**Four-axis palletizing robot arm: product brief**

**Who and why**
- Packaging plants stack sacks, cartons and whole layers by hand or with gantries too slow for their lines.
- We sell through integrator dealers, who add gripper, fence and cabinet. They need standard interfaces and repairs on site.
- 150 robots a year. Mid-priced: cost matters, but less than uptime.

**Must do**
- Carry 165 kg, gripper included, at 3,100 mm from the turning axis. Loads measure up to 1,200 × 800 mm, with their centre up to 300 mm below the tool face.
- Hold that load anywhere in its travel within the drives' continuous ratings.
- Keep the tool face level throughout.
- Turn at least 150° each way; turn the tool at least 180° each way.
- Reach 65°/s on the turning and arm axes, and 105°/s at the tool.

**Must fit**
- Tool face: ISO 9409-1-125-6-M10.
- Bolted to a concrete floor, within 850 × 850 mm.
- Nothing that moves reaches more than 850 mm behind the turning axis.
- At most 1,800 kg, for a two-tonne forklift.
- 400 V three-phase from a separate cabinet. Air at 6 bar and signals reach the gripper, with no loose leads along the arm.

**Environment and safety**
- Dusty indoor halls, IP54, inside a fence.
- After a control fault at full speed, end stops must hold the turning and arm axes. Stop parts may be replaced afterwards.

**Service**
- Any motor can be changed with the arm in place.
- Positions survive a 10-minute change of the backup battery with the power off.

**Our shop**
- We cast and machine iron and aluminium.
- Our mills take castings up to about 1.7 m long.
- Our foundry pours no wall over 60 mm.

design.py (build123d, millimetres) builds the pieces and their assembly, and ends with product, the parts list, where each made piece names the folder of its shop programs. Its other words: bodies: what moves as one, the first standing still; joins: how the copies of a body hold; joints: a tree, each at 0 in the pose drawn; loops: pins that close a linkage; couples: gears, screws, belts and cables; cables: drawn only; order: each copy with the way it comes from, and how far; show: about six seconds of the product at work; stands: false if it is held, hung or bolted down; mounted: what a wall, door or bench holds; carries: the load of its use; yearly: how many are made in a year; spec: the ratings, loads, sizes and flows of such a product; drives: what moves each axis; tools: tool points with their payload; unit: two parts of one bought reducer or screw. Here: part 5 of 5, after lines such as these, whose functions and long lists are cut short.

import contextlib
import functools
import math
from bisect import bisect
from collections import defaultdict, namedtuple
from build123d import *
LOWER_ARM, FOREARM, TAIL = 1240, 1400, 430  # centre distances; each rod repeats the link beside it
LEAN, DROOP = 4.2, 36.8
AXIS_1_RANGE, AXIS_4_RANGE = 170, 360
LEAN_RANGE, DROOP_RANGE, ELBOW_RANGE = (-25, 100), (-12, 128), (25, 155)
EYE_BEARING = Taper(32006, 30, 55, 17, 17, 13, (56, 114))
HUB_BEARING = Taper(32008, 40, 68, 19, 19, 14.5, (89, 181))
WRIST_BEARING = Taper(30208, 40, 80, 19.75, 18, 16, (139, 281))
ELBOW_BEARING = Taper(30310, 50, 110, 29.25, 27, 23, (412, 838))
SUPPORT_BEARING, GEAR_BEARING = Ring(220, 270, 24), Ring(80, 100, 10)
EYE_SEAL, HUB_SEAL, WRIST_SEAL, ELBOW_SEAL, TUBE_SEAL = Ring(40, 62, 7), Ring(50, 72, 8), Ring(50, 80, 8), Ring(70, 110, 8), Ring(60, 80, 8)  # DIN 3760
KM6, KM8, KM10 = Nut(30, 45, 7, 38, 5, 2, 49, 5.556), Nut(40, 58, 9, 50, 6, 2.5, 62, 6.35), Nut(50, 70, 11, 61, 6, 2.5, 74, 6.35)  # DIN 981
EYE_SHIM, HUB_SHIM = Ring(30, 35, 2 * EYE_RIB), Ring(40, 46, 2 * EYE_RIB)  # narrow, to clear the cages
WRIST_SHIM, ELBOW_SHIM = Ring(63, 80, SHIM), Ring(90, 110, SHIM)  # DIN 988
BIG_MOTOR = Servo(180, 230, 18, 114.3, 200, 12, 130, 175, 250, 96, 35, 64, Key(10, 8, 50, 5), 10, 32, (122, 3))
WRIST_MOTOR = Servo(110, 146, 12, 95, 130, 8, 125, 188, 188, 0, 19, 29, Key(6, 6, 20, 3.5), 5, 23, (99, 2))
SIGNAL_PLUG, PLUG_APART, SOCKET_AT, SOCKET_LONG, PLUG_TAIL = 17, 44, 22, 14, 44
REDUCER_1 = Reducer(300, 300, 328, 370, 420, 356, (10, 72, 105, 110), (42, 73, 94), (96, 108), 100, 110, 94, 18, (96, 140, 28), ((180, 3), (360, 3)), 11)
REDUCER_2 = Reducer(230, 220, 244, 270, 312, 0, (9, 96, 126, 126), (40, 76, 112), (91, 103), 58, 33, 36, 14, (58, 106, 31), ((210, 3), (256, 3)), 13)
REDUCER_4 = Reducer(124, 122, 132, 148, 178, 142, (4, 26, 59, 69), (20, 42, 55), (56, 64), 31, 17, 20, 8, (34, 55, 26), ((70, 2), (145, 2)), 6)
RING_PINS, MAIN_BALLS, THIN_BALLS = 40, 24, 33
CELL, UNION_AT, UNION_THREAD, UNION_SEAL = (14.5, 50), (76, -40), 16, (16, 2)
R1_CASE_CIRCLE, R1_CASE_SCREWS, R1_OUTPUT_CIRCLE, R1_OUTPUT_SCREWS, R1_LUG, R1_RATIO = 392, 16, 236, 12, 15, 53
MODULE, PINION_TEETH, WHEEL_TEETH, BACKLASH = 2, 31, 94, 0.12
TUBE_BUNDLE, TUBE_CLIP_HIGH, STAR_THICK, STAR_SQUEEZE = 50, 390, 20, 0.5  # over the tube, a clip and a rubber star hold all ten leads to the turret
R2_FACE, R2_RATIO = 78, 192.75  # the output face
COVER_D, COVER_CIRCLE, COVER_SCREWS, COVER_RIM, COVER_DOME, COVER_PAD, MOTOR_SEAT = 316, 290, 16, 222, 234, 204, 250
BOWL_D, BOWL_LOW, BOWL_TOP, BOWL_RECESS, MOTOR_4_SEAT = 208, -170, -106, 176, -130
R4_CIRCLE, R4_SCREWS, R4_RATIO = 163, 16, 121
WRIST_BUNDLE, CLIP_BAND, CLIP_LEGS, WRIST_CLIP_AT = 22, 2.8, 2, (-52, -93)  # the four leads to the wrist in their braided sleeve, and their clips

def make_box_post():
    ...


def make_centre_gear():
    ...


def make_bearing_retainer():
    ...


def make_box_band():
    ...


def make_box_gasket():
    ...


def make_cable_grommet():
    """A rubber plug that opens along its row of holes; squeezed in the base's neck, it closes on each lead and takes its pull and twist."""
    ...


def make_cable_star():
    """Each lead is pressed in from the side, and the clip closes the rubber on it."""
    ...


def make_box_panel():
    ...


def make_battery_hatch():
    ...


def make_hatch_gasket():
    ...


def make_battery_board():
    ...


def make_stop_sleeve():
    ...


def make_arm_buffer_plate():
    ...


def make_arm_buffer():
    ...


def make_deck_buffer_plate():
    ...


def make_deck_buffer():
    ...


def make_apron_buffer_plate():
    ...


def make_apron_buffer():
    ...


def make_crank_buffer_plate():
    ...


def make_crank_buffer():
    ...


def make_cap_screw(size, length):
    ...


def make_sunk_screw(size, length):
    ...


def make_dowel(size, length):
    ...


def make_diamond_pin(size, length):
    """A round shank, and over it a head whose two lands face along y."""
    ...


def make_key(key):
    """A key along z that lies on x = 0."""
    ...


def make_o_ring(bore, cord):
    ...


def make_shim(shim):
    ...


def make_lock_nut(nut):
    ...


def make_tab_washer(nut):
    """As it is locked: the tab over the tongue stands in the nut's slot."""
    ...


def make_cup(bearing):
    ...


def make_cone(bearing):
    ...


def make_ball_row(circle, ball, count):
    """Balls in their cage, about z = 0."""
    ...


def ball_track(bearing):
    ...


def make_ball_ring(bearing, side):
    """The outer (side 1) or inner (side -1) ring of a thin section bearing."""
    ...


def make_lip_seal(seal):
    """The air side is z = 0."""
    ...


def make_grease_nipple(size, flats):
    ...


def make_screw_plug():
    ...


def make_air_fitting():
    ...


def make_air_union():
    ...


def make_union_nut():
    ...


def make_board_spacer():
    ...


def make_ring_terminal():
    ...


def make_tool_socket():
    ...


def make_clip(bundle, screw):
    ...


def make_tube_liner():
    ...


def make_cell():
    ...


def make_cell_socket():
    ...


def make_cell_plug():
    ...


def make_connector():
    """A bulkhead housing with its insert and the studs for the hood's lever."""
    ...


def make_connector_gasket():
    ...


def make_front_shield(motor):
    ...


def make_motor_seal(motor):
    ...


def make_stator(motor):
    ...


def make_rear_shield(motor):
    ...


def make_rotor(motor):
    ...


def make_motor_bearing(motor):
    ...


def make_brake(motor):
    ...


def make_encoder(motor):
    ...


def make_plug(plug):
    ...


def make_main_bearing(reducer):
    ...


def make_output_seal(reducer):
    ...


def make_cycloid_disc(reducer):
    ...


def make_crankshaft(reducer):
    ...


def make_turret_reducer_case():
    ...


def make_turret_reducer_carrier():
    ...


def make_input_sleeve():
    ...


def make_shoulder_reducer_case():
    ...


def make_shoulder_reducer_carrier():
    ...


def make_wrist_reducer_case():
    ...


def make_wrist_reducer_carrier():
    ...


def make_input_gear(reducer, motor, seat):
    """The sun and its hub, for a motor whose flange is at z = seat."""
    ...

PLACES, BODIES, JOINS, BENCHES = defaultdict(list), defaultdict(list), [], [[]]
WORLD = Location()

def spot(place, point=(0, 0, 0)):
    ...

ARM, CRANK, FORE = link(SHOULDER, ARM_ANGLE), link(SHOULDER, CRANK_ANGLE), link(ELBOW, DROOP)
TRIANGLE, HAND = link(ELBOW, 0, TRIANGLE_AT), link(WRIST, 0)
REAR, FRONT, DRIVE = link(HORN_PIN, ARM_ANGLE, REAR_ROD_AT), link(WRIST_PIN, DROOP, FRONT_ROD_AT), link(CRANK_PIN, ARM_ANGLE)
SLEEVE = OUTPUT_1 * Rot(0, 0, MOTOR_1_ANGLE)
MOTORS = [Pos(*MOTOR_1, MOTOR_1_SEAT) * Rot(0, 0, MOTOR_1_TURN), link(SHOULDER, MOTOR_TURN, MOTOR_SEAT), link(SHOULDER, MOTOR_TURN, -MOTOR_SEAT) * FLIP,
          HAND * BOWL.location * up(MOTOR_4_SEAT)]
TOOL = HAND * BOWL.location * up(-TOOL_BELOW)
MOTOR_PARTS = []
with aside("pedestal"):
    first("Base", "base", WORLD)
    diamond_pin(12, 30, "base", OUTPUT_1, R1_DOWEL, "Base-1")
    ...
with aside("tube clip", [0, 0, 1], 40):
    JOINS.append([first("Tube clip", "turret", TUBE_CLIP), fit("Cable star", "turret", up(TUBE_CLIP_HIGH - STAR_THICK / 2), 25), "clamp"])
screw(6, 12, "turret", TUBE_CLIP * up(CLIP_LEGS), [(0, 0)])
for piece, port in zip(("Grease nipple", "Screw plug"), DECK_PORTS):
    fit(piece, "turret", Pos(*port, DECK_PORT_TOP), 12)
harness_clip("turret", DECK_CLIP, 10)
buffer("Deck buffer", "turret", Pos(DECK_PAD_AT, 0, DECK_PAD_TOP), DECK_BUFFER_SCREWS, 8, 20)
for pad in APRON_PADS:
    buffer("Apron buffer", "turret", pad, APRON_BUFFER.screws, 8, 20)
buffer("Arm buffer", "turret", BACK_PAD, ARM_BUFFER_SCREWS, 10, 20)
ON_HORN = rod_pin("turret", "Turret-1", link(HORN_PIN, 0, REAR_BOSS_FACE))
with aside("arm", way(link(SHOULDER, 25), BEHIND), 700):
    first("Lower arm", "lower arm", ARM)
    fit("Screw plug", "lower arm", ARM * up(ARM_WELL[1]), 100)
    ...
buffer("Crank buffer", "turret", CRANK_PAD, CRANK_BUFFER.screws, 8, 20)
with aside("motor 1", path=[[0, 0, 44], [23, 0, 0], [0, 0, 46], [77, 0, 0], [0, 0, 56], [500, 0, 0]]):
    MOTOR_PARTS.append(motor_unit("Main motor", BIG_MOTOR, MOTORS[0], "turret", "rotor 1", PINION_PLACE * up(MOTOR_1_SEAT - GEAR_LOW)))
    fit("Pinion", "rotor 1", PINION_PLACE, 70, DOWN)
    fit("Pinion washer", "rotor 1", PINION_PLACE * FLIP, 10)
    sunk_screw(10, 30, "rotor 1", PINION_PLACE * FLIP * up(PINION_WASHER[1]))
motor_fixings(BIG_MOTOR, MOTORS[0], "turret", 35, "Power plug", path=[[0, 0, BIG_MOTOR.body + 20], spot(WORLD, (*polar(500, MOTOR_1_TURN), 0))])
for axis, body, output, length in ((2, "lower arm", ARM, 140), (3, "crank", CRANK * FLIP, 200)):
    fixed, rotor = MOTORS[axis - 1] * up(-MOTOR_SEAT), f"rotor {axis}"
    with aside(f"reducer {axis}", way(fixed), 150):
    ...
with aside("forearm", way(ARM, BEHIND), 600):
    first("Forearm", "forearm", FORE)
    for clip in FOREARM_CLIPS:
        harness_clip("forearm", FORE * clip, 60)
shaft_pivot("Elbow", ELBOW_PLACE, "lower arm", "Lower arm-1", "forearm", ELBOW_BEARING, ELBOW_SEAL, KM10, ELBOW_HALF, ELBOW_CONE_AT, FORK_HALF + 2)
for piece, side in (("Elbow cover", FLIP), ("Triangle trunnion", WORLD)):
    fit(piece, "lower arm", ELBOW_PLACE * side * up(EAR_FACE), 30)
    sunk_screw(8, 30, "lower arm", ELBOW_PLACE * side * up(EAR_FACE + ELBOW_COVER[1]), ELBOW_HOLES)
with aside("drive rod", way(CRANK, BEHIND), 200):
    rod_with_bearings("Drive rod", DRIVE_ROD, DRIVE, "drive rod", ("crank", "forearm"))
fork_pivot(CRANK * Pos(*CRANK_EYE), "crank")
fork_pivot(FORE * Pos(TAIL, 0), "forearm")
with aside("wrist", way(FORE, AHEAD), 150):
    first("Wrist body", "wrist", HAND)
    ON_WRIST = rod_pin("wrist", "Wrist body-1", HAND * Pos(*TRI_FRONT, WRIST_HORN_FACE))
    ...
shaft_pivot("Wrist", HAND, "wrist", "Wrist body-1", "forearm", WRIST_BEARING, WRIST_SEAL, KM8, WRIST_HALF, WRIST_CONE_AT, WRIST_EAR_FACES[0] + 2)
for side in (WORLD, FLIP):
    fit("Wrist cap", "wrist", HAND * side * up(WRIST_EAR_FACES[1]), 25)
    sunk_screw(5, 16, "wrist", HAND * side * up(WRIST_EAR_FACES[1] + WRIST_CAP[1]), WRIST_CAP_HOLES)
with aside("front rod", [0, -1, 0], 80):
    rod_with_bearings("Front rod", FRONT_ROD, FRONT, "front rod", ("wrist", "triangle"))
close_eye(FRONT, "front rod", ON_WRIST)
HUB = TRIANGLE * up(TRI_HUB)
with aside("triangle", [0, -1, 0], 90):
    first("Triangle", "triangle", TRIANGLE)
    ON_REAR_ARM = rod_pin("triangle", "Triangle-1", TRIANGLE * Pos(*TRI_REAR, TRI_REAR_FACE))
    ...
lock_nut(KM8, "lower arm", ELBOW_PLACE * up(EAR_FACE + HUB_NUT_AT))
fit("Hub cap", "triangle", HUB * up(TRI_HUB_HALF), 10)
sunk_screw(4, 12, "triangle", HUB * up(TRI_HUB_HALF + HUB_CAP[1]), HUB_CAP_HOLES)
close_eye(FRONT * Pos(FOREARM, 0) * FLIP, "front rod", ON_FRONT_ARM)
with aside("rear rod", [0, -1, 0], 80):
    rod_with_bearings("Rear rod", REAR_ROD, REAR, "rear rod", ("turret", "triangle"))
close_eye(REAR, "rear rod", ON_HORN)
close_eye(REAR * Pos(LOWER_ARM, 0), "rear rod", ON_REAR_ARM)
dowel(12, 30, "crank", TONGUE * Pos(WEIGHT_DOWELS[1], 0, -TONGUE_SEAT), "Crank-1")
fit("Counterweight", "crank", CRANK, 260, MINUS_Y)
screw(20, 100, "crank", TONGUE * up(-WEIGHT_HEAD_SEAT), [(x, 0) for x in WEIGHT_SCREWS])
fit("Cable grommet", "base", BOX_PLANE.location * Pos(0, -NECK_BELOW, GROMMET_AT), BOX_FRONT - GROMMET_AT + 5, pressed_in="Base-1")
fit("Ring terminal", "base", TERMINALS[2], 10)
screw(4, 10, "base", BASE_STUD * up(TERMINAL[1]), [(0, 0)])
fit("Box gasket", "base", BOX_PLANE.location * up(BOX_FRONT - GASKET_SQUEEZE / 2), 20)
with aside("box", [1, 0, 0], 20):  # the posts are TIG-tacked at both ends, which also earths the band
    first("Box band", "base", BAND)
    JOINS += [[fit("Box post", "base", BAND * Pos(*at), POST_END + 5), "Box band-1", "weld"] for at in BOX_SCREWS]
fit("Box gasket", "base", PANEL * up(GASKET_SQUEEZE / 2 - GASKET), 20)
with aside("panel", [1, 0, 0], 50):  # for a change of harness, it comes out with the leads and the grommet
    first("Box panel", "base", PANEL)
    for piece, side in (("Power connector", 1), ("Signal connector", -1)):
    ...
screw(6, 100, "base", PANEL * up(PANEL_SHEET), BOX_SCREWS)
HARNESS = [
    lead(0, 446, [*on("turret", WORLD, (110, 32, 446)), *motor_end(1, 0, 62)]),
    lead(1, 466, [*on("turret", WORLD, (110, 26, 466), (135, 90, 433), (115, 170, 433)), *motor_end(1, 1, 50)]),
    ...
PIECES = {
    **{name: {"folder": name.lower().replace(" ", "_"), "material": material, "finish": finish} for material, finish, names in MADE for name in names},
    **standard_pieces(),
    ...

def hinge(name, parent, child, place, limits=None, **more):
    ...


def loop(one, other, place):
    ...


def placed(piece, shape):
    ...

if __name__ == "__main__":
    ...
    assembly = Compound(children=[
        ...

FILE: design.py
        *placed("Centre gear", make_centre_gear()),  # Centre gear
        *placed("Bearing retainer", make_bearing_retainer()),  # Bearing retainer
        *placed("Arm buffer plate", make_arm_buffer_plate()),  # Arm buffer plate
        *placed("Deck buffer plate", make_deck_buffer_plate()),  # Deck buffer plate
        *placed("Apron buffer plate", make_apron_buffer_plate()),  # Apron buffer plate
        *placed("Crank buffer plate", make_crank_buffer_plate()),  # Crank buffer plate
        *placed("Box panel", make_box_panel()),  # Box panel
        *placed("Battery hatch", make_battery_hatch()),  # Battery hatch
        *placed("Box post", make_box_post()),  # Box post
        *placed("Box band", make_box_band()),  # Box band
        *placed("Arm buffer", make_arm_buffer()),  # Arm buffer
        *placed("Deck buffer", make_deck_buffer()),  # Deck buffer
        *placed("Apron buffer", make_apron_buffer()),  # Apron buffer
        *placed("Crank buffer", make_crank_buffer()),  # Crank buffer
        *placed("Box gasket", make_box_gasket()),  # Box gasket
        *placed("Cable grommet", make_cable_grommet()),  # Cable grommet
        *placed("Cable star", make_cable_star()),  # Cable star
        *placed("Stop sleeve", make_stop_sleeve()),  # Stop sleeve
        *placed("Hatch gasket", make_hatch_gasket()),  # Hatch gasket
        *placed("Battery board", make_battery_board()),  # Battery board
        *placed("Diamond pin 12x30", make_diamond_pin(12, 30)),  # Diamond pin 12x30
        *placed("Dowel 12x30", make_dowel(12, 30)),  # Dowel 12x30
        *placed("Dowel 20x40", make_dowel(20, 40)),  # Dowel 20x40
        *placed("Screw M16x55", make_cap_screw(16, 55)),  # Screw M16x55
        *placed("O-ring 60x3", make_o_ring(60, 3)),  # O-ring 60x3
        *placed("O-ring 180x3", make_o_ring(180, 3)),  # O-ring 180x3
        *placed("O-ring 10x2", make_o_ring(10, 2)),  # O-ring 10x2
        *placed("O-ring 360x3", make_o_ring(360, 3)),  # O-ring 360x3
        *placed("Rim screw M16x40", make_cap_screw(16, 40)),  # Rim screw M16x40
        *placed("Screw M16x65", make_cap_screw(16, 65)),  # Screw M16x65
        *placed("Screw M6x20", make_cap_screw(6, 20)),  # Screw M6x20
        *placed("O-ring 122x3", make_o_ring(122, 3)),  # O-ring 122x3
        *placed("Sunk screw M10x30", make_sunk_screw(10, 30)),  # Sunk screw M10x30
        *placed("Screw M12x35", make_cap_screw(12, 35)),  # Screw M12x35
        *placed("Screw M6x12", make_cap_screw(6, 12)),  # Screw M6x12
        *placed("Screw M8x20", make_cap_screw(8, 20)),  # Screw M8x20
        *placed("Sunk screw M10x40", make_sunk_screw(10, 40)),  # Sunk screw M10x40
        *placed("Diamond pin 10x30", make_diamond_pin(10, 30)),  # Diamond pin 10x30
        *placed("Sunk screw M8x20", make_sunk_screw(8, 20)),  # Sunk screw M8x20
        *placed("Screw M10x20", make_cap_screw(10, 20)),  # Screw M10x20
        *placed("O-ring 210x3", make_o_ring(210, 3)),  # O-ring 210x3
        *placed("O-ring 256x3", make_o_ring(256, 3)),  # O-ring 256x3
        *placed("Screw M16x140", make_cap_screw(16, 140)),  # Screw M16x140
        *placed("Screw M12x60", make_cap_screw(12, 60)),  # Screw M12x60
        *placed("Screw M10x40", make_cap_screw(10, 40)),  # Screw M10x40
        *placed("Screw M16x200", make_cap_screw(16, 200)),  # Screw M16x200
        *placed("Sunk screw M8x30", make_sunk_screw(8, 30)),  # Sunk screw M8x30
        *placed("Sunk screw M10x25", make_sunk_screw(10, 25)),  # Sunk screw M10x25
        *placed("O-ring 145x2", make_o_ring(145, 2)),  # O-ring 145x2
        *placed("O-ring 70x2", make_o_ring(70, 2)),  # O-ring 70x2
        *placed("Screw M6x50", make_cap_screw(6, 50)),  # Screw M6x50
        *placed("Diamond pin 8x20", make_diamond_pin(8, 20)),  # Diamond pin 8x20
        *placed("Screw M10x35", make_cap_screw(10, 35)),  # Screw M10x35
        *placed("O-ring 99x2", make_o_ring(99, 2)),  # O-ring 99x2
        *placed("Screw M5x25", make_cap_screw(5, 25)),  # Screw M5x25
        *placed("Screw M8x25", make_cap_screw(8, 25)),  # Screw M8x25
        *placed("Sunk screw M5x16", make_sunk_screw(5, 16)),  # Sunk screw M5x16
        *placed("Sunk screw M5x12", make_sunk_screw(5, 12)),  # Sunk screw M5x12
        *placed("Sunk screw M4x12", make_sunk_screw(4, 12)),  # Sunk screw M4x12
        *placed("Screw M20x100", make_cap_screw(20, 100)),  # Screw M20x100
        *placed("Screw M4x10", make_cap_screw(4, 10)),  # Screw M4x10
        *placed("Screw M4x8", make_cap_screw(4, 8)),  # Screw M4x8
        *placed("O-ring 16x2", make_o_ring(16, 2)),  # O-ring 16x2
        *placed("Screw M3x16", make_cap_screw(3, 16)),  # Screw M3x16
        *placed("Screw M4x6", make_cap_screw(4, 6)),  # Screw M4x6
        *placed("Screw M3x6", make_cap_screw(3, 6)),  # Screw M3x6
        *placed("Screw M6x100", make_cap_screw(6, 100)),  # Screw M6x100
        *placed("Screw M4x14", make_cap_screw(4, 14)),  # Screw M4x14
        *placed("Cup 32006", make_cup(EYE_BEARING)),  # Cup 32006
        *placed("Cone 32006", make_cone(EYE_BEARING)),  # Cone 32006
        *placed("Cup 32008", make_cup(HUB_BEARING)),  # Cup 32008
        *placed("Cone 32008", make_cone(HUB_BEARING)),  # Cone 32008
        *placed("Cup 30208", make_cup(WRIST_BEARING)),  # Cup 30208
        *placed("Cone 30208", make_cone(WRIST_BEARING)),  # Cone 30208
        *placed("Cup 30310", make_cup(ELBOW_BEARING)),  # Cup 30310
        *placed("Cone 30310", make_cone(ELBOW_BEARING)),  # Cone 30310
        *placed("Support bearing outer ring", make_ball_ring(SUPPORT_BEARING, 1)),  # Support bearing outer ring
        *placed("Support bearing inner ring", make_ball_ring(SUPPORT_BEARING, -1)),  # Support bearing inner ring
        *placed("Support bearing balls", make_ball_row(*ball_track(SUPPORT_BEARING), THIN_BALLS)),  # Support bearing balls
        *placed("Gear bearing outer ring", make_ball_ring(GEAR_BEARING, 1)),  # Gear bearing outer ring
        *placed("Gear bearing inner ring", make_ball_ring(GEAR_BEARING, -1)),  # Gear bearing inner ring
        *placed("Gear bearing balls", make_ball_row(*ball_track(GEAR_BEARING), THIN_BALLS)),  # Gear bearing balls
        *placed("Seal 40x62", make_lip_seal(EYE_SEAL)),  # Seal 40x62
        *placed("Seal 50x72", make_lip_seal(HUB_SEAL)),  # Seal 50x72
        *placed("Seal 50x80", make_lip_seal(WRIST_SEAL)),  # Seal 50x80
        *placed("Seal 70x110", make_lip_seal(ELBOW_SEAL)),  # Seal 70x110
        *placed("Seal 60x80", make_lip_seal(TUBE_SEAL)),  # Seal 60x80
        *placed("Eye shim", make_shim(EYE_SHIM)),  # Eye shim
        *placed("Hub shim", make_shim(HUB_SHIM)),  # Hub shim
        *placed("Wrist shim", make_shim(WRIST_SHIM)),  # Wrist shim
        *placed("Elbow shim", make_shim(ELBOW_SHIM)),  # Elbow shim
        *placed("Lock nut KM6", make_lock_nut(KM6)),  # Lock nut KM6
        *placed("Lock nut KM8", make_lock_nut(KM8)),  # Lock nut KM8
        *placed("Lock nut KM10", make_lock_nut(KM10)),  # Lock nut KM10
        *placed("Tab washer MB6", make_tab_washer(KM6)),  # Tab washer MB6
        *placed("Tab washer MB8", make_tab_washer(KM8)),  # Tab washer MB8
        *placed("Tab washer MB10", make_tab_washer(KM10)),  # Tab washer MB10
        *placed("Main motor front shield", make_front_shield(BIG_MOTOR)),  # Main motor front shield
        *placed("Main motor stator", make_stator(BIG_MOTOR)),  # Main motor stator
        *placed("Main motor rear shield", make_rear_shield(BIG_MOTOR)),  # Main motor rear shield
        *placed("Main motor rotor", make_rotor(BIG_MOTOR)),  # Main motor rotor
        *placed("Main motor bearing", make_motor_bearing(BIG_MOTOR)),  # Main motor bearing
        *placed("Main motor brake", make_brake(BIG_MOTOR)),  # Main motor brake
        *placed("Main motor encoder", make_encoder(BIG_MOTOR)),  # Main motor encoder
        *placed("Main motor seal", make_motor_seal(BIG_MOTOR)),  # Main motor seal
        *placed("Wrist motor front shield", make_front_shield(WRIST_MOTOR)),  # Wrist motor front shield
        *placed("Wrist motor stator", make_stator(WRIST_MOTOR)),  # Wrist motor stator
        *placed("Wrist motor rear shield", make_rear_shield(WRIST_MOTOR)),  # Wrist motor rear shield
        *placed("Wrist motor rotor", make_rotor(WRIST_MOTOR)),  # Wrist motor rotor
        *placed("Wrist motor bearing", make_motor_bearing(WRIST_MOTOR)),  # Wrist motor bearing
        *placed("Wrist motor brake", make_brake(WRIST_MOTOR)),  # Wrist motor brake
        *placed("Wrist motor encoder", make_encoder(WRIST_MOTOR)),  # Wrist motor encoder
        *placed("Wrist motor seal", make_motor_seal(WRIST_MOTOR)),  # Wrist motor seal
        *placed("Turret reducer case", make_turret_reducer_case()),  # Turret reducer case
        *placed("Turret reducer carrier", make_turret_reducer_carrier()),  # Turret reducer carrier
        *placed("Turret reducer disc", make_cycloid_disc(REDUCER_1)),  # Turret reducer disc
        *placed("Turret reducer crankshaft", make_crankshaft(REDUCER_1)),  # Turret reducer crankshaft
        *placed("Turret reducer main bearing", make_main_bearing(REDUCER_1)),  # Turret reducer main bearing
        *placed("Turret reducer seal", make_output_seal(REDUCER_1)),  # Turret reducer seal
        *placed("Turret reducer input sleeve", make_input_sleeve()),  # Turret reducer input sleeve
        *placed("Shoulder reducer case", make_shoulder_reducer_case()),  # Shoulder reducer case
        *placed("Shoulder reducer carrier", make_shoulder_reducer_carrier()),  # Shoulder reducer carrier
        *placed("Shoulder reducer disc", make_cycloid_disc(REDUCER_2)),  # Shoulder reducer disc
        *placed("Shoulder reducer crankshaft", make_crankshaft(REDUCER_2)),  # Shoulder reducer crankshaft
        *placed("Shoulder reducer main bearing", make_main_bearing(REDUCER_2)),  # Shoulder reducer main bearing
        *placed("Shoulder reducer seal", make_output_seal(REDUCER_2)),  # Shoulder reducer seal
        *placed("Shoulder reducer input gear", make_input_gear(REDUCER_2, BIG_MOTOR, MOTOR_SEAT - R2_FACE)),  # Shoulder reducer input gear
        *placed("Wrist reducer case", make_wrist_reducer_case()),  # Wrist reducer case
        *placed("Wrist reducer carrier", make_wrist_reducer_carrier()),  # Wrist reducer carrier
        *placed("Wrist reducer disc", make_cycloid_disc(REDUCER_4)),  # Wrist reducer disc
        *placed("Wrist reducer crankshaft", make_crankshaft(REDUCER_4)),  # Wrist reducer crankshaft
        *placed("Wrist reducer main bearing", make_main_bearing(REDUCER_4)),  # Wrist reducer main bearing
        *placed("Wrist reducer seal", make_output_seal(REDUCER_4)),  # Wrist reducer seal
        *placed("Wrist reducer input gear", make_input_gear(REDUCER_4, WRIST_MOTOR, MOTOR_4_SEAT - BOWL_LOW + REDUCER_4.case[2])),  # Wrist reducer input gear
        *placed("Main motor key", make_key(BIG_MOTOR.key)),  # Main motor key
        *placed("Wrist motor key", make_key(WRIST_MOTOR.key)),  # Wrist motor key
        *placed("Power plug", make_plug(BIG_MOTOR.plug)),  # Power plug
        *placed("Wrist power plug", make_plug(WRIST_MOTOR.plug)),  # Wrist power plug
        *placed("Encoder plug", make_plug(SIGNAL_PLUG)),  # Encoder plug
        *placed("Power connector", make_connector()),  # Power connector
        *placed("Signal connector", make_connector()),  # Signal connector
        *placed("Connector gasket", make_connector_gasket()),  # Connector gasket
        *placed("Tool socket", make_tool_socket()),  # Tool socket
        *placed("Ring terminal", make_ring_terminal()),  # Ring terminal
        *placed("Backup cell", make_cell()),  # Backup cell
        *placed("Cell socket", make_cell_socket()),  # Cell socket
        *placed("Cell plug", make_cell_plug()),  # Cell plug
        *placed("Cell clip", make_clip(CELL[0], 3)),  # Cell clip
        *placed("Harness clip", make_clip(WRIST_BUNDLE, 6)),  # Harness clip
        *placed("Tube clip", make_clip(TUBE_BUNDLE, 6)),  # Tube clip
        *placed("Tube liner", make_tube_liner()),  # Tube liner
        *placed("Board spacer", make_board_spacer()),  # Board spacer
        *placed("Grease nipple", make_grease_nipple(10, 11)),  # Grease nipple
        *placed("Rod nipple", make_grease_nipple(6, 7)),  # Rod nipple
        *placed("Screw plug", make_screw_plug()),  # Screw plug
        *placed("Air fitting", make_air_fitting()),  # Air fitting
        *placed("Air union", make_air_union()),  # Air union
        *placed("Union nut", make_union_nut()),  # Union nut
    ])

product = {
    "name": "Four-axis palletizing robot",
    "yearly": 150,
    "pieces": PIECES,
    "bodies": dict(BODIES),
    "joins": JOINS,
    "joints": [
        hinge("axis 1", "base", "turret", WORLD, (-AXIS_1_RANGE, AXIS_1_RANGE)),
        # Axes 2 and 3 each have their whole range only as the other follows: the controller keeps the elbow between 25 and 155 degrees,
        # and beyond it the crank or the forearm's tail meets a buffer on the lower arm, so the drive parallelogram never reaches a dead centre.
        hinge("axis 2", "turret", "lower arm", ARM, [end - LEAN for end in LEAN_RANGE]),
        hinge("axis 3", "turret", "crank", CRANK, [end - DROOP for end in DROOP_RANGE]),
        hinge("elbow", "lower arm", "forearm", FORE, [90 + LEAN - DROOP - end for end in reversed(ELBOW_RANGE)]),
        hinge("crank pin", "crank", "drive rod", DRIVE),
        hinge("triangle hub", "lower arm", "triangle", HUB),
        hinge("horn pin", "turret", "rear rod", REAR),
        hinge("wrist pivot", "forearm", "wrist", HAND),
        hinge("front pin", "triangle", "front rod", FRONT * Pos(FOREARM, 0)),
        hinge("axis 4", "wrist", "flange", TOOL, (-AXIS_4_RANGE, AXIS_4_RANGE)),
        hinge("centre gear", "turret", "centre gear", SLEEVE),
        *[hinge(f"rotor {k + 1}", "wrist" if k == 3 else "turret", f"rotor {k + 1}", place) for k, place in enumerate(MOTORS)],
    ],
    "loops": [loop("drive rod", "forearm", DRIVE * Pos(LOWER_ARM, 0)), loop("rear rod", "triangle", REAR * Pos(LOWER_ARM, 0)), loop("front rod", "wrist", FRONT)],
    "couples": [
        {"follows": "centre gear", "drive": "axis 1", "ratio": -R1_RATIO, "between": ["Turret reducer input sleeve-1", "Turret reducer crankshaft-1"], "unit": True},
        {"follows": "rotor 1", "drive": "centre gear", "ratio": -WHEEL_TEETH / PINION_TEETH, "between": ["Pinion-1", "Centre gear-1"]},
        {"follows": "rotor 2", "drive": "axis 2", "ratio": R2_RATIO, "between": ["Shoulder reducer input gear-1", "Shoulder reducer crankshaft-1"], "unit": True},
        {"follows": "rotor 3", "drive": "axis 3", "ratio": -R2_RATIO, "between": ["Shoulder reducer input gear-2", "Shoulder reducer crankshaft-4"], "unit": True},
        {"follows": "rotor 4", "drive": "axis 4", "ratio": R4_RATIO, "between": ["Wrist reducer input gear-1", "Wrist reducer crankshaft-1"], "unit": True},
    ],

    # Each rating is the motor's torque through its ratio at 80 per cent, and no more than the reducer is rated for.
    # With the full payload, axis 3 holds 2,040 N m at most. Axis 2 holds 4,760 at full reach and 4,880 with the lower arm flat, which takes
    # 32 N m of its motor's 35 to lift. Speeding up, and lifting at full speed, draw on the peak for some tenths of a second in each cycle.
    "drives": [
        {"joint": "axis 1", "by": MOTOR_PARTS[0], "rated": 3100, "peak": 7800, "speed": 73, "brake": True},
        {"joint": "axis 2", "by": MOTOR_PARTS[1], "rated": 4900, "peak": 12250, "speed": 76, "brake": True},
        {"joint": "axis 3", "by": MOTOR_PARTS[2], "rated": 4900, "peak": 12250, "speed": 76, "brake": True},
        {"joint": "axis 4", "by": MOTOR_PARTS[3], "rated": 580, "peak": 1450, "speed": 121, "brake": True},
    ],
    "tools": [{"on": "Tool flange-1", "at": spot(TOOL), "payload_kg": 165}],
    # Supply rails, all from the cabinet, which holds the four drives and the two-channel stop circuit:
    #   400 V three-phase from drives 1 to 3, 16 A rated and 40 A peak: power connector, 4 x 2.5 + 2 x 0.75 mm2 cables, motors 1 to 3
    #   400 V three-phase from drive 4, 4 A rated and held to 10 A peak, which is what its reducer and poles bear: power connector, 4 x 1 + 2 x 0.5 mm2 cable, wrist motor
    #   24 V from each drive's brake output, 1.2 A each: the small pair of each power cable; the stop circuit cuts drives and brakes
    #   5 V from each drive's encoder input, 0.2 A each: signal connector, shielded cables that also carry the winding sensors
    #   3.6 V from the backup cell, 0.2 mA: fuse and diode on the battery board, whose 0.47 F bridge 15 minutes without a cell; signal connector, one pair of each encoder cable
    #   24 V from the cabinet's I/O board, 2 A: signal connector, 8 x 0.25 mm2 cable, socket for the gripper in the far side of the wrist
    #   Protective earth: power connector, 4 mm2 to a screw in the panel and on to one in the base; a core of each power cable to its motor
    #   Air at 6 bar: bulkhead union, 8 mm hose, port in the far side of the wrist
    "cables": HARNESS,
    "order": BENCHES[0],
    "show": [
        {"move": {"axis 2": 32, "axis 3": 14}, "seconds": 1.0},
        {"move": {"axis 2": -4, "axis 3": -24}, "seconds": 0.9},
        {"move": {"axis 1": 100, "axis 4": 180}, "seconds": 1.6},
        {"move": {"axis 2": 62, "axis 3": 10}, "seconds": 1.0},
        {"move": {"axis 2": -8, "axis 3": -30}, "seconds": 1.0},
        {"move": {"axis 1": 0, "axis 2": 0, "axis 3": 0, "axis 4": 0}, "seconds": 1.6},
    ],
    "stands": False,
    "mounted": ["Base-1"],
    "carries": [{"on": ["Tool flange-1"], "newtons": 1620}],
    "spec": {"grams": 1600000, "volts": 400, "ip": 54, "mates": [["Tool flange-1", "PCD 125"]]},
}
